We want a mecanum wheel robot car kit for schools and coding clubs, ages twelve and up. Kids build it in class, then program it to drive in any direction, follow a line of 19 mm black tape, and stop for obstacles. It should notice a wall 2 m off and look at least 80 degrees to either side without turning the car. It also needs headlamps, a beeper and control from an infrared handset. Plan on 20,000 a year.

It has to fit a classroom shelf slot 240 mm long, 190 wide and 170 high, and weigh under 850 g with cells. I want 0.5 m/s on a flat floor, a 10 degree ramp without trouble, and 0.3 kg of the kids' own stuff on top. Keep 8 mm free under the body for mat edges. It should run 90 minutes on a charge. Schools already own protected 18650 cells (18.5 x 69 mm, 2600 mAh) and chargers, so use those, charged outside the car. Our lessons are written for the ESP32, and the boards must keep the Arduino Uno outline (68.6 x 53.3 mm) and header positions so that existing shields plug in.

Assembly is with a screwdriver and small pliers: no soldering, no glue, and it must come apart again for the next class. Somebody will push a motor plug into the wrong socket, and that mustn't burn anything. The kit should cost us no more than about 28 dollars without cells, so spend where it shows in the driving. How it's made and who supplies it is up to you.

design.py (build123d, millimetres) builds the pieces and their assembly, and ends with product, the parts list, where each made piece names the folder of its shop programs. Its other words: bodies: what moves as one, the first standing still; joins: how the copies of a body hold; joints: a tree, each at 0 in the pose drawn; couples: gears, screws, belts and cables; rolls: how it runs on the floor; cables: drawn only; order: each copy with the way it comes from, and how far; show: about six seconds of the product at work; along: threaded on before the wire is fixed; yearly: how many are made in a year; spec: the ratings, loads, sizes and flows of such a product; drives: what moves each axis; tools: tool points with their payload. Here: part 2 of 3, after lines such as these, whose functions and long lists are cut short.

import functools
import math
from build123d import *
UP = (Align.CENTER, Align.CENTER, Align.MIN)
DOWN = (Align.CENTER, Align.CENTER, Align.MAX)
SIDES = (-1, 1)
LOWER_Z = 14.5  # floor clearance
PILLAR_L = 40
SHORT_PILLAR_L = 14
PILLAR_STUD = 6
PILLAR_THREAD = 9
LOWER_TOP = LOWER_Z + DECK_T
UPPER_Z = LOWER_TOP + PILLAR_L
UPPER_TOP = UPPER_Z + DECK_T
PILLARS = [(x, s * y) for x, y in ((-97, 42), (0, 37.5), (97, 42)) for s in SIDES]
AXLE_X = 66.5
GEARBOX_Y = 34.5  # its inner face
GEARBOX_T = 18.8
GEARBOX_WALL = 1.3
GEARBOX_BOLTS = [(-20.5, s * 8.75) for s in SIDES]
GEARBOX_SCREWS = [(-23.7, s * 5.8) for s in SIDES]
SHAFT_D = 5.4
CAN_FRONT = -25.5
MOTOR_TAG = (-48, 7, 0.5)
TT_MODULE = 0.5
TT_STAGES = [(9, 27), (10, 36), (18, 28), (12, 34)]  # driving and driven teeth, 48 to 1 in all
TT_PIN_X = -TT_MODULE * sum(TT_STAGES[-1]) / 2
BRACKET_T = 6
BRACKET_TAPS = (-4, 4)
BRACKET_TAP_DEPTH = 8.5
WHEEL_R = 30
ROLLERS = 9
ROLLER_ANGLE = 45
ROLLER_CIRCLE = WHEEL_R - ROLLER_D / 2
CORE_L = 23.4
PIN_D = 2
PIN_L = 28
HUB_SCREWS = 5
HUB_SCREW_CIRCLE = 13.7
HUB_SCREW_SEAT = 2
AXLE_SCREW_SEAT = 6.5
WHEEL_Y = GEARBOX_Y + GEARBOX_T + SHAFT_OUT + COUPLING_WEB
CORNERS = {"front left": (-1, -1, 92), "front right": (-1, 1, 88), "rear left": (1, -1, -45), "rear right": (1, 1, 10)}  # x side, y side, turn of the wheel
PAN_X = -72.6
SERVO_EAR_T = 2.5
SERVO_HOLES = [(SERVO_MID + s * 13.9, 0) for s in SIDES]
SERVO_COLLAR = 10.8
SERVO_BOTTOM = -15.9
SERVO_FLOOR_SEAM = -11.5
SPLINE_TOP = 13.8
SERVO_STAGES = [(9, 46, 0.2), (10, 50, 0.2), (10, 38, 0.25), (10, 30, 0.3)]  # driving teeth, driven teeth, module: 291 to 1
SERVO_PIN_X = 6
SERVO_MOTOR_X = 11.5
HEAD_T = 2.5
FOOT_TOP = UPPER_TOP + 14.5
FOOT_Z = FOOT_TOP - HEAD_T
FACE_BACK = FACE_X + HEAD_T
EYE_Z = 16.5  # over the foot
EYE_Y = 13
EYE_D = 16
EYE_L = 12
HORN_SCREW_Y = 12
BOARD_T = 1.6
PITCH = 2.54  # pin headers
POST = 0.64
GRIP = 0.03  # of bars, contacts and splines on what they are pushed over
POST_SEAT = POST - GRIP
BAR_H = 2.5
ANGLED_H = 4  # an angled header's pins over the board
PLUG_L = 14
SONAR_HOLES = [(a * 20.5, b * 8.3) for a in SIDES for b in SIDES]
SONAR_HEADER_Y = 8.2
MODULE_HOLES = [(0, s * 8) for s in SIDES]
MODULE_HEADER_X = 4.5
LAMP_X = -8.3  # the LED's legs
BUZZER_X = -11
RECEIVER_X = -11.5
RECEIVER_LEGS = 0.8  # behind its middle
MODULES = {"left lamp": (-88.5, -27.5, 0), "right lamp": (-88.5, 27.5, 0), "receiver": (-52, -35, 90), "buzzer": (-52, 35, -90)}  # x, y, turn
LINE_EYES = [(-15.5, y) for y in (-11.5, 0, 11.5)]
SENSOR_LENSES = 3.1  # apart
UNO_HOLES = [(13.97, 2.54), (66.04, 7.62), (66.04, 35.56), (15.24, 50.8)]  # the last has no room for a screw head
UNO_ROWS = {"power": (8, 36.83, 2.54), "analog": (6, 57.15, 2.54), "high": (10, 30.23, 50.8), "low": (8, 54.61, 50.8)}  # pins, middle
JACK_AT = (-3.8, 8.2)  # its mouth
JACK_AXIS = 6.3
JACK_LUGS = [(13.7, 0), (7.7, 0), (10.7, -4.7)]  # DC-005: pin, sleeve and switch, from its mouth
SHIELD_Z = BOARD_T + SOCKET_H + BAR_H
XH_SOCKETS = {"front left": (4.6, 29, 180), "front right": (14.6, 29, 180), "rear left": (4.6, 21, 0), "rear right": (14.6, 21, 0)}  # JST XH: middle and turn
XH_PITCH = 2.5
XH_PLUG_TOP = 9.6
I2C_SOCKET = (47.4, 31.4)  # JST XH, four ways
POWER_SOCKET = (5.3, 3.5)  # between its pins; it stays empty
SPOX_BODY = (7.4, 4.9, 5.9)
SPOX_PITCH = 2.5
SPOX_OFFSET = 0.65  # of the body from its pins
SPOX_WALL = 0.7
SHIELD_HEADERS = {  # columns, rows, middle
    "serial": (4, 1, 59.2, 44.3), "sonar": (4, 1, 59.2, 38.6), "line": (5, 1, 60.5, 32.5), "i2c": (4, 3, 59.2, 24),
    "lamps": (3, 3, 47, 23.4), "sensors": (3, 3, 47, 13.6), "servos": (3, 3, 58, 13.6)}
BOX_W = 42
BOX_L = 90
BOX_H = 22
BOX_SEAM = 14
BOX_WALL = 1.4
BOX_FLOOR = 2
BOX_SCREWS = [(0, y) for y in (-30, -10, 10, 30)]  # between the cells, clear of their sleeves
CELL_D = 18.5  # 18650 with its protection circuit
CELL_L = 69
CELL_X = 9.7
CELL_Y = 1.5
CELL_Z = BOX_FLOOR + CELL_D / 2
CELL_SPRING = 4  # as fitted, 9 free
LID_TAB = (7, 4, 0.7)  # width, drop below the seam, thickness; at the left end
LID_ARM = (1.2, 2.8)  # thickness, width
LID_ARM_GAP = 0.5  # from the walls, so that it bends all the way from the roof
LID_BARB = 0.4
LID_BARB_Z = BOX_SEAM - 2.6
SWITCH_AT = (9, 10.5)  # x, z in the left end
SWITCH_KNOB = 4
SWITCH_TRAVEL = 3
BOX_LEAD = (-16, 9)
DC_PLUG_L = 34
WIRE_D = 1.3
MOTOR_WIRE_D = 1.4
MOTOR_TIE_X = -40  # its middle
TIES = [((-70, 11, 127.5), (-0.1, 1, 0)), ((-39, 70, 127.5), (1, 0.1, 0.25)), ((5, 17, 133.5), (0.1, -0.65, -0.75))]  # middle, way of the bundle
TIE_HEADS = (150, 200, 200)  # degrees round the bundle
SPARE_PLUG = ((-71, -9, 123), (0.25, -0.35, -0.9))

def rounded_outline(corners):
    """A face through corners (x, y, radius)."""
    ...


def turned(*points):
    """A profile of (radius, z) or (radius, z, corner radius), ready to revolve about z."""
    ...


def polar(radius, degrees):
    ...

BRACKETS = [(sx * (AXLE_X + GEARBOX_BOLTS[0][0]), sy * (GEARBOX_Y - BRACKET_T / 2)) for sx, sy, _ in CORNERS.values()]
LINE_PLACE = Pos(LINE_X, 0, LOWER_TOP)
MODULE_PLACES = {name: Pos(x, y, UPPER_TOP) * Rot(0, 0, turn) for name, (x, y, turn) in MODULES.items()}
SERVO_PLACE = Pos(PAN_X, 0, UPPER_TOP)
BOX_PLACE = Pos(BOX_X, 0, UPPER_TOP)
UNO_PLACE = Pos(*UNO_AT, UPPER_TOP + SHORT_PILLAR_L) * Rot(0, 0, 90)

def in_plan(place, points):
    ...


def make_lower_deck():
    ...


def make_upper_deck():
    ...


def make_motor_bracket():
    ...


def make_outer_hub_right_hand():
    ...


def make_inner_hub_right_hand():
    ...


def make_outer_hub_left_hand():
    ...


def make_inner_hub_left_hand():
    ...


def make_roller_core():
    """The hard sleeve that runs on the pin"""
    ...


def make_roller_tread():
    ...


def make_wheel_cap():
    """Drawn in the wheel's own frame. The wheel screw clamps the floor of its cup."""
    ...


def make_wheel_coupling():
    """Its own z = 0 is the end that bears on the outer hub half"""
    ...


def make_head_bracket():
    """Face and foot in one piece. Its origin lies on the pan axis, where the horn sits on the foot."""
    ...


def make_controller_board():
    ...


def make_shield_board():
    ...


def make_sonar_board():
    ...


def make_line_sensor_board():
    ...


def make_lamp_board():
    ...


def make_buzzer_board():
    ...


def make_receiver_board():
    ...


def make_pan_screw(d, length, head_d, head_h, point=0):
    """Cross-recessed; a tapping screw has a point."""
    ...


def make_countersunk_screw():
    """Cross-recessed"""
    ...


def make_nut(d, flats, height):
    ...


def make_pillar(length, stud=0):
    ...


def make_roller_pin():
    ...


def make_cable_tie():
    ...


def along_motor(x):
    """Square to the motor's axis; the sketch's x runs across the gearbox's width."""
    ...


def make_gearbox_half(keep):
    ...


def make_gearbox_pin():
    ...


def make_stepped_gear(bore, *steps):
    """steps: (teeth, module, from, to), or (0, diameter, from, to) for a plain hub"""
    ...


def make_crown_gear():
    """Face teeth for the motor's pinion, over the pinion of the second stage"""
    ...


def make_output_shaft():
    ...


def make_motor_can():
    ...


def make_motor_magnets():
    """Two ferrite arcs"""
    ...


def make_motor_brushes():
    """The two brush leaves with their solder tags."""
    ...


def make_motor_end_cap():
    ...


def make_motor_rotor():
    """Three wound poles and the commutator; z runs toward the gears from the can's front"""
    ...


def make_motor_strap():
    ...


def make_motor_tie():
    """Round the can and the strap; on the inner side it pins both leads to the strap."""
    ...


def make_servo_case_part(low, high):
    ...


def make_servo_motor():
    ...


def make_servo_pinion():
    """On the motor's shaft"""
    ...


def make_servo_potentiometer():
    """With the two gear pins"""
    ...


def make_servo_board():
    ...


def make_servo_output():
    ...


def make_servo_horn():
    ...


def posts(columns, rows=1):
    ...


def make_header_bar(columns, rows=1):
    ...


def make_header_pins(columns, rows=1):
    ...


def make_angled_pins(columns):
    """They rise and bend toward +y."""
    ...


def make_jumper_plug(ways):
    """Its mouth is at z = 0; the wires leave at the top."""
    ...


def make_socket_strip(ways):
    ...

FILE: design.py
def make_stacking_header(ways):
    with BuildPart() as header:
        Box(ways * PITCH, PITCH - 0.04, BAR_H, align=DOWN)
        with posts(ways):
            Box(POST, POST, BAR_H + 6, align=DOWN)
    return header.part


def make_xh_socket(ways):
    length = (ways - 1) * XH_PITCH + 4.9
    with BuildPart() as socket:
        Box(length, 5.75, 7, align=UP)
        with Locations((0, 0, 1.8)):
            Box(length - 1.6, 4.15, 6, align=UP, mode=Mode.SUBTRACT)
        with Locations((0, 2.5, 7)), GridLocations(length - 3.6, 0, 2, 1):  # keyways
            Box(1, 1, 3.5, align=DOWN, mode=Mode.SUBTRACT)
        with GridLocations(XH_PITCH, 0, ways, 1):
            Box(POST, POST, 6.4, align=UP)
    return socket.part


def make_xh_plug():
    with BuildPart() as plug:
        with Locations((0, 0, 1.8)):
            Box(XH_PITCH + 3.3, 4.15, XH_PLUG_TOP - 1.8, align=UP)
        with Locations((0, 0, XH_PLUG_TOP)):
            Box(XH_PITCH + 4.8, 4.15, 0.9, align=DOWN)
        with Locations((0, 2.3, 4)), GridLocations(XH_PITCH + 1.3, 0, 2, 1):  # keys
            Box(0.8, 0.7, 4.7, align=UP)
        with GridLocations(XH_PITCH, 0, 2, 1):
            Box(POST_SEAT, POST_SEAT, 6.8, align=UP, mode=Mode.SUBTRACT)
            with Locations((0, 0, XH_PLUG_TOP)):
                Box(1.9, 2.6, 1.5, align=DOWN, mode=Mode.SUBTRACT)
    return plug.part


def make_power_socket():
    """Molex Mini-SPOX 5267-02A; one bevelled corner keys it."""
    length, width, height = SPOX_BODY
    with BuildPart() as socket:
        with BuildSketch() as outline:
            with Locations((0, SPOX_OFFSET)):
                Rectangle(length, width)
            chamfer(outline.vertices().sort_by_distance((length, -width, 0))[0], 1)
        extrude(amount=height)
        with BuildSketch(Plane.XY.offset(1.4)):
            offset(outline.sketch, -SPOX_WALL, kind=Kind.INTERSECTION)
        extrude(amount=height, mode=Mode.SUBTRACT)
        with Locations((0, SPOX_OFFSET + (width - SPOX_WALL) / 2, height)), GridLocations(length - 3.6, 0, 2, 1):  # keyways
            Box(1, 1, 3, align=DOWN, mode=Mode.SUBTRACT)
        with GridLocations(SPOX_PITCH, 0, 2, 1):
            Cylinder(0.35, height - 0.6, align=UP)
    return socket.part


def make_dc_jack():
    """DC-005, 5.5 x 2.1; its mouth is at x = 0."""
    with BuildPart() as jack:
        Box(3.5, 9, 10.8, align=(Align.MIN, Align.CENTER, Align.MIN))
        with BuildSketch(Plane.YZ):
            add(rounded_outline([(-4.4, 0, 0), (4.4, 0, 0), (4.4, 10.4, 4), (-4.4, 10.4, 4)]))
        extrude(amount=14.3)
        with BuildSketch(Plane.YZ), Locations((0, JACK_AXIS)):
            Circle(2.75 - GRIP / 2)
            Circle(1.05, mode=Mode.SUBTRACT)
        extrude(amount=10, mode=Mode.SUBTRACT)
        with Locations(JACK_LUGS[2]):  # the switch's lug runs down its flank
            Box(2.4, 0.6, 5, align=UP)
            Box(2.2, 0.4, 3, align=DOWN)
        with Locations(*JACK_LUGS[:2]):
            Box(0.4, 2.2, 3, align=DOWN)
    return jack.part


def make_dc_plug():
    """z = 0 is its shoulder; the lead leaves at the top."""
    ribs = [p for k in range(5) for p in ((4.1 - 0.35 * k, 22.6 + 2.3 * k), (3.9 - 0.35 * k, 24.1 + 2.3 * k), (3.2 - 0.25 * k, 24.1 + 2.3 * k), (3.2 - 0.25 * k, 24.9 + 2.3 * k))]
    body = [(1.05, -9.5), (2.75, -9.5), (2.75, 0), (4.7, 0), (5.2, 0.6), (5.2, 3.5), (4.9, 3.8), (5.5, 4.4), (5.5, 8), (5.1, 8.4), (5.5, 8.8), (5.5, 12.5), (5.1, 12.9), (5.4, 13.4), (4.9, 21), (3.6, 21.6), (3.6, 22.6)]
    with BuildPart() as plug:
        revolve(turned(*body, *ribs[:-1], (2.2, DC_PLUG_L), (0, DC_PLUG_L), (0, 0.5), (1.05, 0.5)), Axis.Z)
    return plug.part


def make_led():
    """5 mm, bent down to look along -x."""
    axis_z, lead = 3, 1.8
    with BuildPart() as led:
        with BuildSketch(Plane.XZ), Locations((0, axis_z)):
            add(rounded_outline([(-lead, 0, 0), (-lead, 2.9, 0), (-lead - 1, 2.9, 0), (-lead - 1, 2.5, 0), (-lead - 8.6, 2.5, 2.45), (-lead - 8.6, 0, 0)]))
        revolve(axis=Axis((0, 0, axis_z), (1, 0, 0)))
        with GridLocations(0, PITCH, 1, 2):
            Box(0.5, 0.5, axis_z + 0.25, align=UP)
            with Locations((-lead / 2, 0, axis_z)):
                Box(lead + 0.2, 0.5, 0.5)
    return led.part


def make_buzzer():
    with BuildPart() as buzzer:
        Cylinder(6, 6.5, align=UP)
        fillet(buzzer.edges().sort_by(Axis.Z)[-1], 0.5)
        with Locations((0, 0, 6.5)):
            Hole(1, 2)
    return buzzer.part


def make_receiver_body():
    """Its lens looks along -x."""
    with BuildPart() as body:
        with Locations((0, 0, 2)):
            Box(2.8, 5.8, 7, align=UP)
        with Locations((-1.4, 0, 5.6)):
            Sphere(2)
        with Locations((RECEIVER_LEGS, 0)), GridLocations(0, PITCH, 1, 3):
            Box(0.4, 0.5, 2.2, align=UP)
    return body.part


def make_receiver_shield():
    with BuildPart() as shield:
        with Locations((-1, 0, 1.7)):
            Box(5.4, 6.4, 7.6, align=UP)
        fillet(shield.edges().filter_by(Axis.X).group_by(Axis.Z)[-1], 0.8)
        with Locations((-1, 0, 1)):
            Box(4.8, 5.8, 8, align=UP, mode=Mode.SUBTRACT)
        with BuildSketch(Plane.YZ.offset(-3)), Locations((0, 5.6)):  # window with a cross
            Circle(2.6)
            with PolarLocations(0, 2, start_angle=45, angular_range=180):
                Rectangle(6, 0.5, mode=Mode.SUBTRACT)
        extrude(amount=-1, mode=Mode.SUBTRACT)
    return shield.part


def make_reflective_sensor():
    """An infrared LED and a phototransistor in one holder"""
    with BuildPart() as sensor:
        Box(6.4, 4.9, 6.5, align=UP)
        with Locations((0, 0, 6.5)), GridLocations(SENSOR_LENSES, 0, 2, 1):
            Hole(1.35, 1.5)
    return sensor.part


def make_transducer_can():
    r = EYE_D / 2
    with BuildPart() as can:
        inside = [(r - 1.5, EYE_L), (r - 1.5, EYE_L - 0.6), (r - 0.6, EYE_L - 0.6), (r - 0.6, 3), (1, 3), (1, 5), (3.6, 7.5), (3.3, 7.5), (0, 5.5)]  # with the radiator cone
        revolve(turned((0, 0), (r, 0), (r, EYE_L - 0.5), (r - 0.5, EYE_L), *inside), Axis.Z)
    return can.part


def make_transducer_mesh():
    cell = 1.1
    with BuildPart() as mesh:
        with BuildSketch(Plane.XY.offset(EYE_L - 0.6)):
            Circle(EYE_D / 2 - 0.6)
            with Locations(*[p for p in GridLocations(cell, cell, 11, 11).local_locations if p.position.length < EYE_D / 2 - 2]):
                Rectangle(0.6, 0.6, mode=Mode.SUBTRACT)
        extrude(amount=-0.3)
    return mesh.part


# ---------------------------------------------------------------- bought: battery box

CELL_ENDS = [CELL_Y + s * (CELL_L / 2 + CELL_SPRING / 2 + 1) for s in SIDES]  # faces of the contact walls
LID_CATCHES = [(a * (BOX_W / 2 - BOX_WALL), y) for a in SIDES for y in (-40.5, 41.9)]


def box_shell():
    with BuildPart(mode=Mode.PRIVATE) as shell:
        Box(BOX_W, BOX_L, BOX_H, align=UP)
        fillet(shell.edges().filter_by(Axis.Y), 2)
        chamfer(shell.faces().filter_by(Axis.Y).edges(), 0.4)
        with Locations((0, 0, BOX_FLOOR)):
            Box(BOX_W - 2 * BOX_WALL, BOX_L - 2 * BOX_WALL, BOX_H - BOX_FLOOR - BOX_WALL, align=UP, mode=Mode.SUBTRACT)
        with BuildSketch(Plane.XY.offset(BOX_SEAM)):  # the seam shows as a groove
            Rectangle(BOX_W + 1, BOX_L + 1)
            Rectangle(BOX_W - 0.6, BOX_L - 0.6, mode=Mode.SUBTRACT)
        extrude(amount=0.3, mode=Mode.SUBTRACT)
    return shell.part


def make_battery_case():
    x, z = SWITCH_AT
    end = -BOX_L / 2
    with BuildPart() as case:
        add(box_shell())
        split(bisect_by=Plane.XY.offset(BOX_SEAM), keep=Keep.BOTTOM)
        with Locations(*[(0, y + s * 0.6, 1) for y, s in zip(CELL_ENDS, SIDES)]):  # contact walls
            Box(BOX_W - 2, 1.2, BOX_SEAM - 1, align=UP)
        with Locations((0, 0, 1)), GridLocations(0, BOX_SCREWS[1][1] - BOX_SCREWS[0][1], 1, 3):  # ribs between the cells
            Box(0.8, 10, BOX_SEAM - 1, align=UP)
        with Locations((x, end + 4, z - 0.5)):  # body of the slide switch
            Box(11, 6, 7)
        with Locations((x, end, z)):
            Box(8.6, 2.4, 2 * (BOX_SEAM - z), mode=Mode.SUBTRACT)
            Box(SWITCH_KNOB + SWITCH_TRAVEL, 10, SWITCH_KNOB + 0.1, mode=Mode.SUBTRACT)
            with Locations((0, 4.5)):
                Box(SWITCH_KNOB + 2 + SWITCH_TRAVEL, 2.1, SWITCH_KNOB + 1.1, mode=Mode.SUBTRACT)
        with BuildSketch(Plane.XZ.offset(-end)), Locations((0, BOX_SEAM)):  # recess for the lid's tab
            RectangleRounded(LID_TAB[0] + 0.4, 2 * LID_TAB[1] + 0.4, 1.2)
        extrude(amount=-LID_TAB[2] - 0.1, mode=Mode.SUBTRACT)
        with Locations((BOX_LEAD[0], end, BOX_LEAD[1])):
            Box(2.6, 4, 4.6, mode=Mode.SUBTRACT)
        with Locations(*[(x, y, BOX_FLOOR) for x, y in BOX_SCREWS]):
            CounterSinkHole(1.6, 3.15, BOX_FLOOR + 1, 90)
        with Locations(*[(x, y, LID_BARB_Z + LID_BARB) for x, y in LID_CATCHES]):
            Box(1.2, LID_ARM[1] + 0.4, 1.8, align=DOWN, mode=Mode.SUBTRACT)
    return case.part


def make_battery_lid():
    with BuildPart() as lid:
        add(box_shell())
        split(bisect_by=Plane.XY.offset(BOX_SEAM), keep=Keep.TOP)
        front, back, tip = -LID_ARM_GAP, -LID_ARM_GAP - LID_ARM[0], LID_BARB_Z - 2.2
        arm = [(front, BOX_H - 1), (back, BOX_H - 1), (back, tip), (front, tip), (LID_BARB, LID_BARB_Z), (front, LID_BARB_Z + LID_BARB - front)]
        for x, y in LID_CATCHES:  # snap arms, 9.2 free: 0.9 % strain, 5 N to close and 11 N to open
            extrude(Face(Wire.make_polygon([(x + math.copysign(1, x) * a, y, z) for a, z in arm])), LID_ARM[1] / 2, both=True)
        with BuildSketch(Plane.XZ.offset(BOX_L / 2)), Locations((0, BOX_SEAM)):  # a tab, with a window that a fingernail lifts it by
            RectangleRounded(LID_TAB[0], 2 * LID_TAB[1], 1)
            with Locations((0, -1.1)):
                RectangleRounded(3.6, 1.8, 0.3, mode=Mode.SUBTRACT)
        extrude(amount=-LID_TAB[2])
        for k in range(5):  # thumb grip
            with Locations((0, BOX_L / 2 - 5 - 1.8 * k, BOX_H)):
                Box(10 - 2 * k, 0.8, 0.8, mode=Mode.SUBTRACT)
    return lid.part


def make_battery_contacts():
    """A stud at each plus pole and a conical spring at each minus pole, with the series link"""
    plate = 0.4
    with BuildPart() as contacts:
        for side in SIDES:
            for y, inward in zip(CELL_ENDS, (1, -1)):
                with Locations(Plane((side * CELL_X, y, CELL_Z), x_dir=(1, 0, 0), z_dir=(0, inward, 0))):
                    Box(2 * CELL_X if inward < 0 else 11, 11, plate, align=UP)
                    if side == inward:
                        Cone(4.5, 2.8, CELL_SPRING + 1, align=UP)
                    else:
                        Cone(2.5, 1.8, 1, align=UP)
    return contacts.part


def make_switch_knob():
    with BuildPart() as knob:
        with Locations((0, 1.5)):
            Box(SWITCH_KNOB, 6, SWITCH_KNOB)
        with Locations((0, 4.5)):
            Box(SWITCH_KNOB + 2, 2, SWITCH_KNOB + 1)
    return knob.part


def make_cell():
    r = CELL_D / 2
    with BuildPart() as cell:
        revolve(turned((0, 0), (r - 0.4, 0), (r, 0.5), (r, CELL_L - 1.7), (r - 0.4, CELL_L - 1.2), (3.3, CELL_L - 1.2), (3.3, CELL_L), (0, CELL_L)), Axis.Z)
    return cell.part


# ---------------------------------------------------------------- places


def meshing(angle, teeth, other, toward):
    """The turn of a gear of `other` teeth that lies toward that direction and meshes with this one."""
    return toward + 180 + 180 / other - (angle - toward) * teeth / other


def facing(point, way):
    return Plane(point, z_dir=way).location


FLIP = Rot(180, 0, 0)
HAND = {corner: sx * sy for corner, (sx, sy, _) in CORNERS.items()}  # the top rollers point at the car's middle
MOTORS = {corner: Plane((sx * AXLE_X, sy * GEARBOX_Y, WHEEL_R), x_dir=(sx, 0, 0), z_dir=(0, sy, 0)).location for corner, (sx, sy, _) in CORNERS.items()}
SHAFTS, THIRD_GEARS, SECOND_GEARS, CROWNS, ROTORS = {}, {}, {}, {}, {}
for corner, motor in MOTORS.items():
    shaft_turn = CORNERS[corner][2]
    third_turn = meshing(shaft_turn, *TT_STAGES[3][::-1], 180)
    second_turn = meshing(third_turn, *TT_STAGES[2][::-1], 0)
    crown_turn = meshing(second_turn, *TT_STAGES[1][::-1], 180)
    SHAFTS[corner] = motor * Rot(0, 0, shaft_turn)
    THIRD_GEARS[corner] = motor * Pos(TT_PIN_X, 0) * Rot(0, 0, third_turn)
    SECOND_GEARS[corner] = motor * Rot(0, 0, second_turn)
    CROWNS[corner] = motor * Pos(TT_PIN_X, 0) * Rot(0, 0, crown_turn)
    ROTORS[corner] = motor * along_motor(CAN_FRONT).location * Rot(0, 0, meshing(crown_turn, *TT_STAGES[0][::-1], 180) - 90)
WHEELS = {corner: shaft * Pos(0, 0, WHEEL_Y - GEARBOX_Y) for corner, shaft in SHAFTS.items()}
ROLLER_PLACES = [wheel * Rot(0, 0, k * 360 / ROLLERS) * Pos(ROLLER_CIRCLE, 0) * Rot(HAND[corner] * (ROLLER_ANGLE - 90), 0, 0) for corner, wheel in WHEELS.items() for k in range(ROLLERS)]

SERVO_GEARS, servo_turn = [], 0  # from the output back to the motor
for (small, large, _), x, toward in zip(SERVO_STAGES[::-1], (SERVO_PIN_X, 0, SERVO_PIN_X, SERVO_MOTOR_X), (0, 180, 0, 0)):
    servo_turn = meshing(servo_turn, large, small, toward)
    SERVO_GEARS.append(SERVO_PLACE * Pos(x, 0) * Rot(0, 0, servo_turn))

SONAR_PLACE = Plane((PAN_X + FACE_BACK, 0, FOOT_TOP + EYE_Z), x_dir=(0, 1, 0), z_dir=(1, 0, 0)).location
SHIELD_PLACE = UNO_PLACE * Pos(0, 0, SHIELD_Z)
EYES = [SONAR_PLACE * Pos(s * EYE_Y, 0) * FLIP for s in SIDES]
ANGLED_HEADERS = {name: place * Pos(MODULE_HEADER_X, 0, BOARD_T) * Rot(0, 0, -90) for name, place in (MODULE_PLACES | {"line": LINE_PLACE}).items()}
ANGLED_HEADERS["sonar"] = SONAR_PLACE * Pos(0, SONAR_HEADER_Y, BOARD_T)
UPRIGHT_HEADERS = {name: SHIELD_PLACE * Pos(u, v, BOARD_T) for name, (_, _, u, v) in SHIELD_HEADERS.items()}
XH_PLACES = {name: SHIELD_PLACE * Pos(u, v, BOARD_T) * Rot(0, 0, turn) for name, (u, v, turn) in XH_SOCKETS.items()}
MODULE_PLUGS = {name: header * Pos(0, 2, ANGLED_H) * Rot(-90, 0, 0) for name, header in ANGLED_HEADERS.items()}
SHIELD_PLUGS = {name: UPRIGHT_HEADERS[block] * Pos(column * PITCH, 0, BAR_H) * Rot(0, 0, 90)
                for name, block, column in (("left lamp", "lamps", -1), ("right lamp", "lamps", 0), ("receiver", "sensors", -1), ("buzzer", "sensors", 0), ("servo", "servos", -1))}
SHIELD_PLUGS |= {name: UPRIGHT_HEADERS[name] * Pos(0, 0, BAR_H) for name in ("sonar", "line")}
JACK_PLACE = UNO_PLACE * Pos(*JACK_AT, BOARD_T)
DC_PLUG_PLACE = JACK_PLACE * Pos(0, 0, JACK_AXIS) * Rot(0, -90, 0)
RECEIVER_PLACE = MODULE_PLACES["receiver"] * Pos(RECEIVER_X, 0, BOARD_T)
SPARE_PLUGS = [facing(SPARE_PLUG[0], -Vector(SPARE_PLUG[1])) * Pos(0, 0, -PLUG_L), UPRIGHT_HEADERS["serial"] * Pos(1.5 * PITCH, 0, BAR_H)]  # an unused lead: one plug hangs free, the other is parked on a ground pin
CELL_PLACES = [BOX_PLACE * facing((side * CELL_X, CELL_Y - side * (CELL_L - CELL_SPRING) / 2, CELL_Z), (0, side, 0)) for side in SIDES]


def under_deck(points, z):
    return [Pos(x, y, z) * FLIP for x, y in points]


MODULE_SCREWS = [point for place in MODULE_PLACES.values() for point in in_plan(place, MODULE_HOLES)]
M3_SCREWS = {
    "line": [LINE_PLACE * Pos(x, y, BOARD_T) for x, y in MODULE_HOLES],
    "lower deck": under_deck(PILLARS, LOWER_Z),
    "brackets": under_deck([(x + dx, y) for x, y in BRACKETS for dx in BRACKET_TAPS], LOWER_Z),
    "controller": [UNO_PLACE * Pos(u, v, BOARD_T) for u, v in UNO_HOLES[:3]],
    "modules": [Pos(x, y, UPPER_TOP + BOARD_T) for x, y in MODULE_SCREWS],
    "upper deck": [Pos(x, y, UPPER_TOP) for x, y in PILLARS]}
M3_NUTS = {
    "line": under_deck(in_plan(LINE_PLACE, MODULE_HOLES), LOWER_Z),
    **{corner: [motor * Pos(x, y, -BRACKET_T) * FLIP for x, y in GEARBOX_BOLTS] for corner, motor in MOTORS.items()},
    "controller": under_deck(in_plan(UNO_PLACE, UNO_HOLES), UPPER_Z),
    "modules": under_deck(MODULE_SCREWS, UPPER_Z),
    "box": under_deck(in_plan(BOX_PLACE, BOX_SCREWS), UPPER_Z)}
M2_SCREWS = {"servo": [SERVO_PLACE * Pos(x, y, SERVO_EAR_T) for x, y in SERVO_HOLES], "sonar": [SONAR_PLACE * Pos(x, y, -HEAD_T) * FLIP for x, y in SONAR_HOLES]}
M2_NUTS = {"servo": under_deck(in_plan(SERVO_PLACE, SERVO_HOLES), UPPER_Z), "sonar": [SONAR_PLACE * Pos(x, y, BOARD_T) for x, y in SONAR_HOLES]}
THREE_WAY_PLUGS = {"modules": [MODULE_PLUGS[name] for name in MODULES], "shield": [SHIELD_PLUGS[name] for name in (*MODULES, "servo")]}


def every(table):
    return [place for places in table.values() for place in places]


def handed(hand):
    return [wheel for corner, wheel in WHEELS.items() if HAND[corner] == hand]


def on_shield(columns, rows):
    return [UPRIGHT_HEADERS[name] for name, size in SHIELD_HEADERS.items() if size[:2] == (columns, rows)]


def uno_rows(ways, place, z):
    return [place * Pos(u, v, z) for pins, u, v in UNO_ROWS.values() if pins == ways]


def copies(piece, places):
    return [place * piece for place in places]


if __name__ == "__main__":
    motors, wheels = MOTORS.values(), WHEELS.values()
    module_headers = [ANGLED_HEADERS[name] for name in MODULES]
    (_, _), (_, second), (second_pinion, third), (third_pinion, _) = TT_STAGES
    (_, first_wheel, first_m), (first_small, second_wheel, second_m), (second_small, third_wheel, third_m), (third_small, _, last_m) = SERVO_STAGES
    assembly = Compound(children=[
        Pos(0, 0, LOWER_Z) * make_lower_deck(),  # Lower deck-1
        Pos(0, 0, UPPER_Z) * make_upper_deck(),  # Upper deck-1
        *copies(make_pillar(PILLAR_L), [Pos(x, y, LOWER_TOP) for x, y in PILLARS]),  # Long pillar
        *copies(make_pillar(SHORT_PILLAR_L, PILLAR_STUD), [Pos(x, y, UPPER_TOP) for x, y in in_plan(UNO_PLACE, UNO_HOLES)]),  # Short pillar
        *copies(make_motor_bracket(), [Pos(x, y, LOWER_TOP) for x, y in BRACKETS]),  # Motor bracket
        *copies(make_gearbox_half(Keep.BOTTOM), motors),  # Gearbox inner half
        *copies(make_gearbox_half(Keep.TOP), motors),  # Gearbox outer half

        *copies(make_pan_screw(1.7, 12, 3.1, 1.2, 1), [motor * Pos(x, y, GEARBOX_T - 1.3) for motor in motors for x, y in GEARBOX_SCREWS]),  # Gearbox screw
        *copies(make_gearbox_pin(), motors),  # Gearbox pin
        *copies(make_output_shaft(), SHAFTS.values()),  # Output shaft
        *copies(make_stepped_gear(2.1, (third, TT_MODULE, 12.5, 14.3), (third_pinion, TT_MODULE, 14.3, 17.3)), THIRD_GEARS.values()),  # Third gear
        *copies(make_stepped_gear(SHAFT_D + 0.1, (0, 7.4, GEARBOX_WALL + 0.1, 12.4), (second, TT_MODULE, 2.5, 4.6), (second_pinion, TT_MODULE, 12.4, 14.6)), SECOND_GEARS.values()),  # Second gear
        *copies(make_crown_gear(), CROWNS.values()),  # Crown gear
        *copies(make_stepped_gear(2, (TT_STAGES[0][0], TT_MODULE, 4.5, 8.2)), ROTORS.values()),  # Motor pinion
        *copies(make_motor_rotor(), ROTORS.values()),  # Motor rotor
        *copies(make_motor_can(), motors),  # Motor can
        *copies(make_motor_magnets(), motors),  # Motor magnets
        *copies(make_motor_end_cap(), motors),  # Motor end cap
        *copies(make_motor_brushes(), motors),  # Motor brushes
        *copies(make_motor_strap(), motors),  # Motor strap
        *copies(make_motor_tie(), motors),  # Motor tie
        *copies(make_outer_hub_right_hand(), handed(1)),  # Outer hub right hand
        *copies(make_outer_hub_left_hand(), handed(-1)),  # Outer hub left hand
        *copies(make_inner_hub_right_hand(), [wheel * FLIP for wheel in handed(1)]),  # Inner hub right hand
        *copies(make_inner_hub_left_hand(), [wheel * FLIP for wheel in handed(-1)]),  # Inner hub left hand
        *copies(make_roller_tread(), ROLLER_PLACES),  # Roller tread
        *copies(make_roller_core(), ROLLER_PLACES),  # Roller core
        *copies(make_roller_pin(), [place * Pos(0, 0, -PIN_L / 2) for place in ROLLER_PLACES]),  # Roller pin
        *copies(make_pan_screw(2, 8, 3.8, 1.6, 1.6), [wheel * FLIP * Pos(*polar(HUB_SCREW_CIRCLE, k * 360 / HUB_SCREWS), HUB_SCREW_SEAT) for wheel in wheels for k in range(HUB_SCREWS)]),  # Hub screw
        *copies(make_wheel_cap(), wheels),  # Wheel cap
        *copies(make_wheel_coupling(), wheels),  # Wheel coupling
        *copies(make_pan_screw(2, 25, 3.8, 1.6, 1.6), [wheel * Pos(0, 0, AXLE_SCREW_SEAT) for wheel in wheels]),  # Wheel screw
        SERVO_PLACE * make_servo_case_part(SERVO_EAR_T, SERVO_COLLAR + 1),  # Servo lid-1
        SERVO_PLACE * make_servo_case_part(SERVO_FLOOR_SEAM, SERVO_EAR_T),  # Servo case-1
        SERVO_PLACE * make_servo_case_part(SERVO_BOTTOM - 1, SERVO_FLOOR_SEAM),  # Servo base-1
        SERVO_PLACE * make_servo_motor(),  # Servo motor-1
        SERVO_PLACE * make_servo_potentiometer(),  # Servo potentiometer-1
        SERVO_PLACE * make_servo_board(),  # Servo board-1
        SERVO_GEARS[3] * make_servo_pinion(),  # Servo pinion-1
        SERVO_GEARS[2] * make_stepped_gear(1.26, (0, 2.4, 1.95, 2.3), (first_wheel, first_m, 2.3, 3.2), (first_small, second_m, 3.2, 4.6)),  # Servo first gear-1
        SERVO_GEARS[1] * make_stepped_gear(1.26, (0, 1.9, 1.95, 3.4), (second_wheel, second_m, 3.4, 4.3), (second_small, third_m, 4.3, 6.2)),  # Servo second gear-1
        SERVO_GEARS[0] * make_stepped_gear(1.26, (third_wheel, third_m, 4.7, 5.7), (third_small, last_m, 5.7, 9.9)),  # Servo third gear-1
        SERVO_PLACE * make_servo_output(),  # Servo output-1
        SERVO_PLACE * make_servo_horn(),  # Servo horn-1
        SERVO_PLACE * Pos(0, 0, SPLINE_TOP + 1) * make_pan_screw(2, 5, 3.8, 1.6, 1.6),  # Horn screw-1
        Pos(PAN_X, 0, FOOT_TOP) * make_head_bracket(),  # Head bracket-1
        *copies(make_pan_screw(1.4, 5, 2.7, 1.1, 1.1), under_deck([(PAN_X, s * HORN_SCREW_Y) for s in SIDES], FOOT_Z)),  # Foot screw
        SONAR_PLACE * make_sonar_board(),  # Sonar board-1
        *copies(make_transducer_can(), EYES),  # Transducer can
        *copies(make_transducer_mesh(), EYES),  # Transducer mesh
        UNO_PLACE * make_controller_board(),  # Controller board-1
        SHIELD_PLACE * make_shield_board(),  # Shield board-1
        LINE_PLACE * make_line_sensor_board(),  # Line sensor board-1
        *copies(make_lamp_board(), [MODULE_PLACES["left lamp"], MODULE_PLACES["right lamp"]]),  # Lamp board
        MODULE_PLACES["receiver"] * make_receiver_board(),  # Receiver board-1
        MODULE_PLACES["buzzer"] * make_buzzer_board(),  # Buzzer board-1
        *copies(make_led(), [MODULE_PLACES[name] * Pos(LAMP_X, 0, BOARD_T) for name in ("left lamp", "right lamp")]),  # LED
        RECEIVER_PLACE * make_receiver_body(),  # Infrared receiver-1
        RECEIVER_PLACE * make_receiver_shield(),  # Receiver shield-1
        MODULE_PLACES["buzzer"] * Pos(BUZZER_X, 0, BOARD_T) * make_buzzer(),  # Buzzer-1
        *copies(make_reflective_sensor(), [LINE_PLACE * Pos(x, y) * FLIP for x, y in LINE_EYES]),  # Reflective sensor
        *copies(make_header_bar(3), module_headers),  # Angled header 3
        *copies(make_angled_pins(3), module_headers),  # Angled pins 3
        ANGLED_HEADERS["sonar"] * make_header_bar(4),  # Angled header 4-1
        ANGLED_HEADERS["sonar"] * make_angled_pins(4),  # Angled pins 4-1
        ANGLED_HEADERS["line"] * make_header_bar(5),  # Angled header 5-1
        ANGLED_HEADERS["line"] * make_angled_pins(5),  # Angled pins 5-1
        *copies(make_header_bar(4), on_shield(4, 1)),  # Header 4x1
        *copies(make_header_pins(4), on_shield(4, 1)),  # Pins 4x1
        *copies(make_header_bar(5), on_shield(5, 1)),  # Header 5x1
        *copies(make_header_pins(5), on_shield(5, 1)),  # Pins 5x1
        *copies(make_header_bar(4, 3), on_shield(4, 3)),  # Header 4x3
        *copies(make_header_pins(4, 3), on_shield(4, 3)),  # Pins 4x3
        *copies(make_header_bar(3, 3), on_shield(3, 3)),  # Header 3x3
        *copies(make_header_pins(3, 3), on_shield(3, 3)),  # Pins 3x3
        *copies(make_socket_strip(6), uno_rows(6, UNO_PLACE, BOARD_T)),  # Socket strip 6
        *copies(make_socket_strip(8), uno_rows(8, UNO_PLACE, BOARD_T)),  # Socket strip 8
        *copies(make_socket_strip(10), uno_rows(10, UNO_PLACE, BOARD_T)),  # Socket strip 10
        *copies(make_stacking_header(6), uno_rows(6, SHIELD_PLACE, 0)),  # Stacking header 6
        *copies(make_stacking_header(8), uno_rows(8, SHIELD_PLACE, 0)),  # Stacking header 8
        *copies(make_stacking_header(10), uno_rows(10, SHIELD_PLACE, 0)),  # Stacking header 10
        *copies(make_xh_socket(2), XH_PLACES.values()),  # Motor socket
        SHIELD_PLACE * Pos(*POWER_SOCKET, BOARD_T) * make_power_socket(),  # Power socket-1
        SHIELD_PLACE * Pos(*I2C_SOCKET, BOARD_T) * make_xh_socket(4),  # Bus socket-1
        JACK_PLACE * make_dc_jack(),  # Power jack-1
        *copies(make_xh_plug(), [XH_PLACES[corner] for corner in CORNERS]),  # Motor plug
        *copies(make_jumper_plug(3), every(THREE_WAY_PLUGS)),  # Plug 3
        *copies(make_jumper_plug(4), [MODULE_PLUGS["sonar"], SHIELD_PLUGS["sonar"]]),  # Plug 4
        *copies(make_jumper_plug(5), [MODULE_PLUGS["line"], SHIELD_PLUGS["line"]]),  # Plug 5
        *copies(make_jumper_plug(1), SPARE_PLUGS),  # Spare plug
        DC_PLUG_PLACE * make_dc_plug(),  # Power plug-1
        *copies(make_cable_tie(), [facing(*tie) * Rot(0, 0, head) for tie, head in zip(TIES, TIE_HEADS)]),  # Cable tie
        BOX_PLACE * make_battery_case(),  # Battery case-1
        BOX_PLACE * make_battery_contacts(),  # Battery contacts-1
        BOX_PLACE * Pos(SWITCH_AT[0] - SWITCH_TRAVEL / 2, -BOX_L / 2, SWITCH_AT[1]) * make_switch_knob(),  # Switch knob-1
        BOX_PLACE * make_battery_lid(),  # Battery lid-1
        *copies(make_cell(), CELL_PLACES),  # Cell
        *copies(make_pan_screw(3, 10, 5.6, 2.4), every(M3_SCREWS)),  # Screw M3x10
        *copies(make_pan_screw(3, 30, 5.6, 2.4), [motor * Pos(x, y, GEARBOX_T) for motor in motors for x, y in GEARBOX_BOLTS]),  # Screw M3x30
        *copies(make_countersunk_screw(), [BOX_PLACE * Pos(x, y, BOX_FLOOR) for x, y in BOX_SCREWS]),  # Countersunk screw
        *copies(make_nut(3, 5.5, 2.4), every(M3_NUTS)),  # Nut M3
        *copies(make_pan_screw(2, 10, 4, 1.6), every(M2_SCREWS)),  # Screw M2x10
        *copies(make_nut(2, 4, 1.6), every(M2_NUTS)),  # Nut M2
    ])


# ---------------------------------------------------------------- product


def named(piece, count, first=0):
    return [f"{piece}-{first + k + 1}" for k in range(count)]


def among(piece, table, key):
    """The copies that stand under one key of a table of places."""
    return named(piece, len(table[key]), sum(len(table[k]) for k in list(table)[:list(table).index(key)]))


def at(place, *point):
    return [round(v, 3) for v in (place * Pos(*point or (0, 0, 0))).position]


def way(place, *vector):
    return [round(v, 6) for v in (place * Pos(*vector or (0, 0, 1))).position - place.position]


def put(names, direction=None, travel=15):
    names = [names] if isinstance(names, str) else names
    return {"put": names, "from": list(direction), "travel": travel} if direction else {"put": names}


def hinge(name, on, place, **more):
    return {"name": name, "type": "hinge", "on": on, "moves": name, "at": at(place), "axis": way(place), **more}


def made(name, material, finish, **more):
    return {name: {"folder": name.lower().replace(" ", "_"), "material": material, "finish": finish, **more}}


def unit(bought, parts):
    """The parts of one bought unit: material, finish and grams of each."""
    return {name: {"bought": bought, "material": material, "finish": finish, "grams": grams} for name, (material, finish, grams) in parts.items()}


def thread(male, start, end):
    return {"male": male, "d": 3, "pitch": 0.5, "from": start, "to": end}


ABOVE, BELOW = (0, 0, 1), (0, 0, -1)
BLACK, YELLOW, BLUE, WHITE = "#141416 plastic", "#ffd400 plastic", "#0a78d0 plastic", "white plastic"
GEARBOX_PARTS = {
    "Gearbox inner half": ("ABS", "#f0dc28 plastic", 3), "Gearbox outer half": ("ABS", "#f0dc28 plastic", 3), "Gearbox pin": ("steel", "steel", 0.4),
    "Output shaft": ("acetal", WHITE, 1.7), "Third gear": ("acetal", WHITE, 0.5), "Second gear": ("acetal", WHITE, 1.1), "Crown gear": ("acetal", WHITE, 0.5),
    "Motor pinion": ("acetal", WHITE, 0.1), "Motor rotor": ("steel", "copper", 6), "Motor can": ("steel", "zinc steel", 6.8), "Motor magnets": ("ferrite", "dark grey", 4),
    "Motor end cap": ("nylon", BLACK, 0.8), "Motor brushes": ("phosphor bronze", "copper", 0.1), "Motor strap": ("PVC", "clear", 0.5), "Motor tie": ("nylon", WHITE, 0.1)}
SERVO_PARTS = {
    "Servo lid": ("PC", "#0a50e0 plastic", 0.6), "Servo case": ("PC", "#0a50e0 plastic", 1.2), "Servo base": ("PC", "#0a50e0 plastic", 0.4), "Servo motor": ("steel", "zinc steel", 4.2),
    "Servo potentiometer": ("phenolic", "#c87840 plastic", 0.9), "Servo board": ("FR4", "green plastic", 0.5), "Servo pinion": ("acetal", WHITE, 0.05), "Servo first gear": ("acetal", WHITE, 0.1),
    "Servo second gear": ("acetal", WHITE, 0.1), "Servo third gear": ("acetal", WHITE, 0.15), "Servo output": ("acetal", WHITE, 0.4)}
SERVO_TRAIN = ["Servo output", "Servo third gear", "Servo second gear", "Servo first gear", "Servo pinion"]

PIECES = {
    **made("Lower deck", "acrylic", "#0c0c0e plastic"), **made("Upper deck", "acrylic", "#0c0c0e plastic"),
    **made("Head bracket", "ABS", "#1c1c1e plastic"),
    **made("Motor bracket", "aluminium 6061-T6", "aluminium", threads=[thread(False, [x, 0, 0], [x, 0, BRACKET_TAP_DEPTH]) for x in BRACKET_TAPS]),
    **made("Outer hub right hand", "ABS", YELLOW), **made("Outer hub left hand", "ABS", YELLOW),
    **made("Inner hub right hand", "ABS", YELLOW), **made("Inner hub left hand", "ABS", YELLOW),
    **made("Roller tread", "TPE", "black rubber"), **made("Roller core", "PP", BLACK),
    **made("Wheel cap", "ABS", BLACK), **made("Wheel coupling", "acetal (POM)", "light grey plastic"),
    **{name: piece for board in ("Controller", "Shield", "Sonar", "Line sensor", "Lamp", "Receiver", "Buzzer") for name, piece in made(f"{board} board", "FR4", "black").items()},
    **unit("TT gear motor with spur gearbox 48:1, 3-6 V 1 A, 200 rpm, double shaft", GEARBOX_PARTS | {"Gearbox screw": ("steel", "nickel", 0.2)}),
    **unit("9 g micro servo with spur gearbox 291:1, 4.8-6 V 0.7 A, 0.15 N m", SERVO_PARTS),
    **unit("double-arm horn for a 4.8 spline", {"Servo horn": ("nylon", BLACK, 0.3)}),
    **unit("ultrasonic transducer 40 kHz, 16 mm", {"Transducer can": ("aluminium", "aluminium", 1.6), "Transducer mesh": ("stainless steel 304", "blackened steel", 0.1)}),
    **unit("blue LED 5 mm, 20 mA, legs bent at right angles", {"LED": ("epoxy", "#0a50e0 plastic", 0.3)}),
    **unit("infrared receiver 38 kHz VS1838B", {"Infrared receiver": ("epoxy", BLACK, 0.25), "Receiver shield": ("steel", "nickel", 0.2)}),
    **unit("piezo buzzer 12 mm, 5 V", {"Buzzer": ("PBT", BLACK, 0.7)}),
    **unit("reflective infrared sensor ITR20001", {"Reflective sensor": ("epoxy", BLACK, 0.25)}),
    **{name: piece for n in (3, 4, 5) for name, piece in unit(
        f"angled pin header, {n} ways, 2.54 pitch, 3 A", {f"Angled header {n}": ("PBT", BLUE, 0.02 * n), f"Angled pins {n}": ("brass", "tin", 0.05 * n)}).items()},
    **{name: piece for c, r in ((4, 1), (5, 1), (4, 3), (3, 3)) for name, piece in unit(
        f"pin header, {r} rows of {c}, 2.54 pitch, 3 A", {f"Header {c}x{r}": ("PBT", BLUE, 0.02 * c * r), f"Pins {c}x{r}": ("brass", "gold", 0.04 * c * r)}).items()},
    **{name: piece for n in (6, 8, 10) for name, piece in (
        unit(f"socket strip, {n} ways, 2.54 pitch, 3 A", {f"Socket strip {n}": ("PBT", BLUE, 0.08 * n)})
        | unit(f"stacking pin strip, {n} ways, 2.54 pitch, 3 A", {f"Stacking header {n}": ("PBT", BLUE, 0.06 * n)})).items()},
    **{name: piece for n in (3, 4, 5) for name, piece in unit(f"jumper lead's plug, {n} ways, 2.54 pitch, 3 A", {f"Plug {n}": ("ABS", BLACK, 0.15 * n)}).items()},
    **unit("jumper lead's plug, 1 way", {"Spare plug": ("ABS", BLACK, 0.15)}),
    **unit("JST XH socket B2B-XH-A, 3 A", {"Motor socket": ("nylon", WHITE, 0.3)}),
    **unit("Molex Mini-SPOX socket 5267-02A, 3 A", {"Power socket": ("nylon", WHITE, 0.3)}),
    **unit("JST XH socket B4B-XH-A, 3 A", {"Bus socket": ("nylon", WHITE, 0.5)}),
    **unit("JST XH plug XHP-2, 3 A", {"Motor plug": ("nylon", WHITE, 0.25)}),
    **unit("board socket for a 5.5 x 2.1 barrel plug, 5 A", {"Power jack": ("PBT", BLACK, 1.5)}),
    **unit("moulded barrel plug 5.5 x 2.1, 5 A", {"Power plug": ("PVC", "#202022 plastic", 4.5)}),
    **unit("nylon cable tie 2.5 wide, closed", {"Cable tie": ("nylon", WHITE, 0.15)}),
    **unit("battery box for 2 x 18650 in series, 7.4 V, with slide switch", {"Battery case": ("ABS", "#222225 plastic", 15), "Battery contacts": ("steel", "nickel", 2.5), "Switch knob": ("acetal", BLACK, 0.1)}),
    **unit("lid of the battery box", {"Battery lid": ("ABS", "#222225 plastic", 8)}),
    "Cell": {"bought": "protected 18650 lithium-ion cell, button top, 3.7 V 2600 mAh, 18.5 x 69; cuts off at 2.5 V and 6 A", "material": "steel", "finish": "blue plastic", "grams": 47},  # charged outside the car
    "Long pillar": {"bought": "brass pillar M3 x 40, female both ends, 4.7 across flats", "material": "brass", "finish": "brass", "grams": 5.3,
                    "threads": [thread(False, [0, 0, 0], [0, 0, PILLAR_THREAD]), thread(False, [0, 0, PILLAR_L], [0, 0, PILLAR_L - PILLAR_THREAD])]},
    "Short pillar": {"bought": "brass pillar M3 x 14 + 6, male and female, 4.7 across flats", "material": "brass", "finish": "brass", "grams": 2,
                     "threads": [thread(True, [0, 0, 0], [0, 0, -PILLAR_STUD]), thread(False, [0, 0, SHORT_PILLAR_L], [0, 0, SHORT_PILLAR_L - PILLAR_THREAD])]},
    "Countersunk screw": {"bought": "countersunk steel screw M3 x 8, 90 degree head, cross recess H1", "material": "steel", "finish": "nickel", "grams": 0.5,
                          "threads": [thread(True, [0, 0, -2], [0, 0, -8])]},
    "Roller pin": {"bought": f"toy axle {PIN_D} x {PIN_L}, cut from drawn steel wire h9, ends chamfered, length within 0.1", "material": "steel", "finish": "nickel", "grams": 0.69},
    **{name: {"bought": size, "finish": "nickel"} for name, size in {
        "Screw M3x10": "ISO7045 M3x10", "Screw M3x30": "ISO7045 M3x30", "Screw M2x10": "ISO7045 M2x10", "Nut M3": "ISO4032 M3", "Nut M2": "ISO4032 M2",
        "Hub screw": "TAPPING 2x8", "Wheel screw": "TAPPING 2x25", "Horn screw": "TAPPING 2x5", "Foot screw": "TAPPING 1.4x5"}.items()},
}

# Wheel drives: rotor, three gears, wheel and nine rollers at each corner
bodies, joints, couples, joins, drives, tyres = {"frame": []}, [], [], [], [], []
wheel_groups, motor_steps, wheel_steps = [], [], []
for n, corner in enumerate(CORNERS, 1):
    hand = "right" if HAND[corner] > 0 else "left"
    of_hand = sum(HAND[c] == HAND[corner] for c in list(CORNERS)[:n])
    outer, inner = f"Outer hub {hand} hand-{of_hand}", f"Inner hub {hand} hand-{of_hand}"
    pins, cores, treads = (named(piece, ROLLERS, (n - 1) * ROLLERS) for piece in ("Roller pin", "Roller core", "Roller tread"))
    hub_screws = named("Hub screw", HUB_SCREWS, (n - 1) * HUB_SCREWS)
    outward, inward = way(MOTORS[corner]), way(MOTORS[corner], 0, 0, -1)
    bodies[corner] = [outer, inner, f"Output shaft-{n}", f"Wheel coupling-{n}", f"Wheel cap-{n}", f"Wheel screw-{n}", *hub_screws, *pins]
    joints.append(hinge(corner, "frame", WHEELS[corner]))
    drives.append({"joint": corner, "by": [f"Motor can-{n}", f"Motor rotor-{n}"], "rated": 0.02, "peak": 0.08, "speed": 1200, "brake": False})  # at 6 V
    tyres.append([corner, *treads])
    driver, driving = corner, f"Output shaft-{n}"
    for (small, large), gear, places in zip(TT_STAGES[::-1], ("Third gear", "Second gear", "Crown gear", "Motor pinion"), (THIRD_GEARS, SECOND_GEARS, CROWNS, ROTORS)):
        name = f"{corner} {gear.lower()}"
        bodies[name] = [f"{gear}-{n}"]
        joints.append(hinge(name, "frame", places[corner]))
        couples.append({"follows": name, "drive": driver, "ratio": -large / small, "between": [f"{gear}-{n}", driving], "unit": True})
        driver, driving = name, f"{gear}-{n}"
    bodies[driver].append(f"Motor rotor-{n}")
    rollers = []
    for k, place in enumerate(ROLLER_PLACES[(n - 1) * ROLLERS:n * ROLLERS]):
        name = f"{corner} roller {k + 1}"
        bodies[name] = [treads[k], cores[k]]
        joints.append(hinge(name, corner, place))
        joins.append([treads[k], cores[k], "overmould"])
        wheel_groups.append({"group": name, "steps": [put(cores[k]), put(treads[k], way(place), CORE_L), put(pins[k], way(place), PIN_L)]})  # the tread is moulded in place, not slid on
        rollers.append(f"@{name}")
    wheel_groups.append({"group": f"{corner} wheel", "steps": [
        put(outer), put(rollers, inward, 30), put(inner, inward, 25), put(hub_screws, inward)]})  # each pin is pressed into its seat in the outer half, which holds it up for the inner half's funnels
    motor_steps += [{"group": f"{corner} motor", "steps": [
        put([f"{part}-{n}" for part in GEARBOX_PARTS] + named("Gearbox screw", 2, 2 * n - 2)), put(f"Motor bracket-{n}", inward),
        put(named("Screw M3x30", 2, 2 * n - 2), outward, 32), put(among("Nut M3", M3_NUTS, corner), inward, 8)]}, put(f"@{corner} motor", ABOVE, 45)]
    wheel_steps += [put(f"Wheel coupling-{n}", outward, 10), put(f"@{corner} wheel", outward, 20), put(f"Wheel cap-{n}", outward, 10), put(f"Wheel screw-{n}", outward, 30)]

# Head
bodies["pan"] = ["Servo output-1", "Servo horn-1", "Horn screw-1", "Head bracket-1", "Sonar board-1", "Angled header 4-1", "Angled pins 4-1", "Plug 4-1",
                 *named("Foot screw", 2), *named("Transducer can", 2), *named("Transducer mesh", 2), *among("Screw M2x10", M2_SCREWS, "sonar"), *among("Nut M2", M2_NUTS, "sonar")]
joints.append(hinge("pan", "frame", SERVO_PLACE, range=[-90, 90]))
drives.append({"joint": "pan", "by": ["Servo motor-1", "Servo pinion-1"], "rated": 0.05, "peak": 0.15, "speed": 500, "brake": False})
driver = "pan"
for (small, large, _), driving, gear, place in zip(SERVO_STAGES[::-1], SERVO_TRAIN, SERVO_TRAIN[1:], SERVO_GEARS):
    bodies[gear.lower()] = [f"{gear}-1"]
    joints.append(hinge(gear.lower(), "frame", place))
    couples.append({"follows": gear.lower(), "drive": driver, "ratio": -large / small, "between": [f"{gear}-1", f"{driving}-1"], "unit": True})
    driver = gear.lower()
bodies["switch"] = ["Switch knob-1"]
joints.append({"name": "switch", "type": "slide", "on": "frame", "moves": "switch", "at": at(BOX_PLACE, SWITCH_AT[0], -BOX_L / 2, SWITCH_AT[1]), "axis": [1, 0, 0],
               "range": [0, SWITCH_TRAVEL], "holds_by": ["Switch knob-1", "Battery case-1"]})


def header(bar, pins, n=1):
    return [f"{bar}-{n}", f"{pins}-{n}"]


# What is soldered to each board, and the side that it comes from
SOCKET_STRIPS = ["Socket strip 6-1", *named("Socket strip 8", 2), "Socket strip 10-1"]
STACKING = [name.replace("Socket strip", "Stacking header") for name in SOCKET_STRIPS]
SOLDERED = {
    "Lamp board-1": [(header("Angled header 3", "Angled pins 3", 1), ABOVE), (["LED-1"], ABOVE)],
    "Lamp board-2": [(header("Angled header 3", "Angled pins 3", 2), ABOVE), (["LED-2"], ABOVE)],
    "Receiver board-1": [(header("Angled header 3", "Angled pins 3", 3), ABOVE), (["Receiver shield-1", "Infrared receiver-1"], ABOVE)],
    "Buzzer board-1": [(header("Angled header 3", "Angled pins 3", 4), ABOVE), (["Buzzer-1"], ABOVE)],
    "Line sensor board-1": [(header("Angled header 5", "Angled pins 5"), ABOVE), *[([name], BELOW) for name in named("Reflective sensor", 3)]],
    "Sonar board-1": [(header("Angled header 4", "Angled pins 4"), (1, 0, 0)), *[(header("Transducer mesh", "Transducer can", n), (-1, 0, 0)) for n in (1, 2)]],
    "Controller board-1": [([name], ABOVE) for name in (*SOCKET_STRIPS, "Power jack-1")],
    "Shield board-1": [*[([name], BELOW) for name in STACKING], *[([name], ABOVE) for name in (*named("Motor socket", 4), "Power socket-1", "Bus socket-1")],
                       *[(header(f"Header {size}", f"Pins {size}", n + 1), ABOVE) for size, count in (("4x1", 2), ("5x1", 1), ("4x3", 1), ("3x3", 3)) for n in range(count)]]}
board_groups = [{"group": board, "steps": [put(board), *[put(names, side) for names, side in parts]]} for board, parts in SOLDERED.items()]
joins += [[names[-1], board, "solder"] for board, parts in SOLDERED.items() for names, _ in parts]
joins += [[plug, pins, "press"] for plug, pins in (
    *zip(named("Plug 3", 9), [*named("Angled pins 3", 4), "Pins 3x3-1", "Pins 3x3-1", "Pins 3x3-2", "Pins 3x3-2", "Pins 3x3-3"]),
    ("Plug 4-1", "Angled pins 4-1"), ("Plug 4-2", "Pins 4x1-2"), ("Plug 5-1", "Angled pins 5-1"), ("Plug 5-2", "Pins 5x1-1"), ("Spare plug-2", "Pins 4x1-1"),
    *zip(named("Motor plug", 4), named("Motor socket", 4)), *zip(STACKING, SOCKET_STRIPS), ("Power plug-1", "Power jack-1"), ("Servo horn-1", "Servo output-1"))]
joins += [[*names, "press"] for parts in SOLDERED.values() for names, _ in parts if "header" in names[0].lower() and len(names) == 2]  # a header's bar on its pins
joins += [["Battery lid-1", "Battery case-1", "snap"]]


def screws(key):
    return among("Screw M3x10", M3_SCREWS, key)


def nuts(key):
    return among("Nut M3", M3_NUTS, key)


order = [
    *board_groups, *wheel_groups,
    put("Lower deck-1"),
    put("@Line sensor board-1", ABOVE), put(screws("line"), ABOVE), put(nuts("line"), BELOW), put("Plug 5-1", (1, 0, 0), 8),  # a lead comes with its first plug, and is fed through the upper deck as that is lowered
    put(named("Long pillar", 6), ABOVE), put(screws("lower deck"), BELOW),
    *motor_steps, put(screws("brackets"), BELOW),
    {"group": "head", "steps": [
        put("Head bracket-1"), put("Servo horn-1", ABOVE), put(named("Foot screw", 2), BELOW), put("@Sonar board-1", (1, 0, 0), 20),  # the foot screws bite through the whole 1.5 of the horn's arms
        put(among("Screw M2x10", M2_SCREWS, "sonar"), (-1, 0, 0)), put(among("Nut M2", M2_NUTS, "sonar"), (1, 0, 0), 8)]},
    {"group": "upper deck", "steps": [
        put("Upper deck-1"), put(named("Short pillar", 4), ABOVE), put(nuts("controller"), BELOW),
        put(["@Lamp board-1", "@Lamp board-2", "@Receiver board-1", "@Buzzer board-1"], ABOVE), put(screws("modules"), ABOVE), put(nuts("modules"), BELOW),
        *[put(plug, way(MODULE_PLUGS[name]), 6.5) for plug, name in zip(named("Plug 3", 4), MODULES)],
        put(named("Servo lid", 1) + [f"{part}-1" for part in list(SERVO_PARTS)[1:]], ABOVE, 25),
        put(among("Screw M2x10", M2_SCREWS, "servo"), ABOVE), put(among("Nut M2", M2_NUTS, "servo"), BELOW),  # these nuts lie close to the servo's case and are held with pliers
        put("@head", ABOVE), put("Horn screw-1", ABOVE, 45),
        put(["Battery case-1", "Battery contacts-1", "Switch knob-1"], ABOVE), put(named("Countersunk screw", 4), ABOVE, 25), put(nuts("box"), BELOW)]},
    put("@upper deck", ABOVE, 30), put(screws("upper deck"), ABOVE),
    put("@Controller board-1", ABOVE), put(screws("controller"), ABOVE), put("@Shield board-1", ABOVE),
    *wheel_steps,
    put(named("Motor plug", 4), ABOVE), *[put(plug, ABOVE) for plug in named("Plug 3", 5, 4)], put([*named("Plug 4", 2), "Plug 5-2"], ABOVE),
    put(named("Spare plug", 2), ABOVE),  # the first only hangs on its lead
    {"put": named("Cable tie", 3), "in_place": "tied"},
    put(named("Cell", 2), ABOVE, 25), put("Battery lid-1", ABOVE), put("Power plug-1", (0, -1, 0)),
]


def station(point, direction=None, across=None, spacing=None, body="frame"):
    """A place that a flat lead passes: its way, the way its wires lie side by side, and their spacing."""
    return body, Vector(point), direction and Vector(direction).normalized(), across and Vector(across), spacing


def at_plug(place, leaving, body="frame", top=PLUG_L - 1, spacing=PITCH):
    return station(at(place, 0, 0, top), way(place, 0, 0, 1 if leaving else -1), way(place, 1, 0, 0), spacing, body)


def in_tie(tie, layer, shift=0):
    place = facing(*TIES[tie])
    return station(at(place, shift, layer * (WIRE_D + 0.05), 0), way(place), way(place, 1, 0, 0))


def lead(colours, *stations, d=WIRE_D):
    """One cable for each wire of a flat lead; it twists evenly between the stations that say how it lies."""
    stops = [s if len(s) == 5 else station(s) for s in stations]
    points = [s[1] for s in stops]
    ways = [s[2] or ((points[k + 1] - points[k]).normalized() + (points[k] - points[k - 1]).normalized()).normalized() for k, s in enumerate(stops)]
    sides, twists = [stops[0][3]], {0: 0}
    for k, ahead in enumerate(ways[1:], 1):
        sides.append((sides[-1] - ahead * sides[-1].dot(ahead)).normalized())
        if across := stops[k][3]:
            angle, last = math.atan2(across.dot(ahead.cross(sides[k])), across.dot(sides[k])), twists[max(twists)]
            twists[k] = last + math.remainder(angle - last, math.tau if stops[k][4] else math.pi)
    for k in range(len(stops)):
        low, high = max(j for j in twists if j <= k), min(j for j in twists if j >= k)
        angle = twists[low] + (twists[high] - twists[low]) * (k - low) / max(high - low, 1)
        sides[k] = (sides[k] * math.cos(angle) + ways[k].cross(sides[k]) * math.sin(angle)) * (stops[k][4] or d + 0.02)
    return [{"d": d, "finish": f"{colour} plastic", "through": [[s[0], [round(v, 2) for v in s[1] + side * (n - (len(colours) - 1) / 2)], [round(v, 3) for v in ahead]] for s, side, ahead in zip(stops, sides, ways)]}
            for n, colour in enumerate(colours)]


def motor_lead(corner, *between):
    motor = MOTORS[corner]
    x, y, z = MOTOR_TAG
    forward, across, lying = way(motor, 1, 0, 0), way(motor, 0, 1, 0), -MOTOR_WIRE_D / 2 - 0.02
    tags = station(at(motor, x, 0, z - 0.6), way(motor, 1, 0, -0.25), across, 2 * y + 0.3)
    under_tie = station(at(motor, MOTOR_TIE_X, 0, lying), forward, across, 9)
    clear = station(at(motor, MOTOR_TIE_X + 7.5, 0, -7), way(motor, 0.3, 0, -1), across, 4)
    return lead((RED_WIRE, BLACK_WIRE), tags, under_tie, clear, *between, at_plug(XH_PLACES[corner], False, top=XH_PLUG_TOP - 1, spacing=XH_PITCH), d=MOTOR_WIRE_D)


def module_lead(name, colours, *between, body="frame"):
    return lead(colours, at_plug(MODULE_PLUGS[name], True, body), *between, at_plug(SHIELD_PLUGS[name], False))


RED_WIRE, BLACK_WIRE, BLUE_WIRE, WHITE_WIRE, GREY_WIRE = "#e01818", "#151515", "#0850c8", "#f2f2f2", "#9894a4"
SIGNAL = (BLUE_WIRE, RED_WIRE, BLACK_WIRE)

# Supply and signals
#   VIN  7.4 V (8.4 full), 1.3 A at work: two protected 18650 cells, the box's slide switch (the only stop; it cuts the drives), twin lead, 5 A barrel plug, resettable 2.5 A fuse on the controller,
#        two header contacts of 3 A each way, shield. Four starting motors and a stalled servo draw 4.9 A for a moment, which contacts and tracks bear for good; a short trips the fuse
#   Controller: 5 V from its step-down converter or from USB, and from that 3.3 V, 0.5 A for the ESP32 and the USB bridge; a diode keeps USB from the motors and the cells, and a TVS array guards the USB socket
#   Shield: 5 V, 0.35 A at work and 0.9 A with the servo stalled, from its 2 A step-down converter for servo, sonar, lamps and buzzer, and from that 3.3 V, 0.08 A for driver logic, shift register,
#        line sensor, receiver and memory. With the cells off, USB feeds both rails through a diode, so no chip sees a signal without its supply
#        A motor draws 0.25 A running and 0.95 A stalled at 6 V, to which the controller holds it by the duty, reading the cells on IO34; 1.15 A at full duty on full cells. Its own resettable 0.5 A fuse ends a stall
#   Directions come from the 74HC595 (IO5, IO17, IO18), speeds from IO32, IO19, IO23 and IO16, one for each wheel. The drives have no brakes or encoders.
#   Servo IO25; sonar IO13 and IO14; line sensor IO35, IO36, IO39; receiver IO4; buzzer IO33; lamps IO2 and IO12: each by its flat lead
cables = [
    *module_lead("left lamp", SIGNAL, (-59, -26, 71), (-51, -22, 82), (-46, -18, 97), (-50, -15, 115), (-64, -4, 125), in_tie(0, -1, -2), (-68, 36, 124), (-56, 61, 124), in_tie(1, -1, -2),
                 (-16, 62, 130), (2, 47, 139), (4, 30, 141), in_tie(2, -1, -2), (5, 9, 120)),
    *module_lead("right lamp", SIGNAL, (-60, 25, 70), (-55, 12, 71), (-53, -5, 70.5), (-51, -22, 72), (-52, -34, 80), (-54, -35, 94), (-58, -26, 113), (-66, -10, 126), in_tie(0, 0, -2), (-69, 37, 127), (-57, 62, 127),
                 in_tie(1, 0, -2), (-18, 67, 136), (2, 48, 142.5), (5, 29, 141.5), in_tie(2, 0, -2), (7, 11, 120)),
    *module_lead("receiver", SIGNAL, (-51, -6, 69), (-47, 7, 73), (-44, 17, 83), (-43, 11, 95), (-41, -4, 103), (-48, -19, 118), (-62, -12, 128), in_tie(0, 1, 2), (-67, 36, 130), (-56, 61, 129), in_tie(1, 1, 2),
                 (-20, 64, 135), (-4, 52, 140), (4, 33, 140), in_tie(2, 1, 2), (13, 10, 121)),
    *module_lead("buzzer", SIGNAL, (-50, 7, 67.5), (-45, -4, 68.5), (-43, -17, 74), (-43, -26, 87), (-47, -26, 103), (-55, -21, 119), (-65, -8, 130), in_tie(0, 0, 2), (-66, 35, 127), (-55, 60, 126), in_tie(1, 0, 2),
                 (-22, 58, 127), (-6, 46, 133), (2, 32, 142), in_tie(2, 0, 2), (15, 13, 122)),
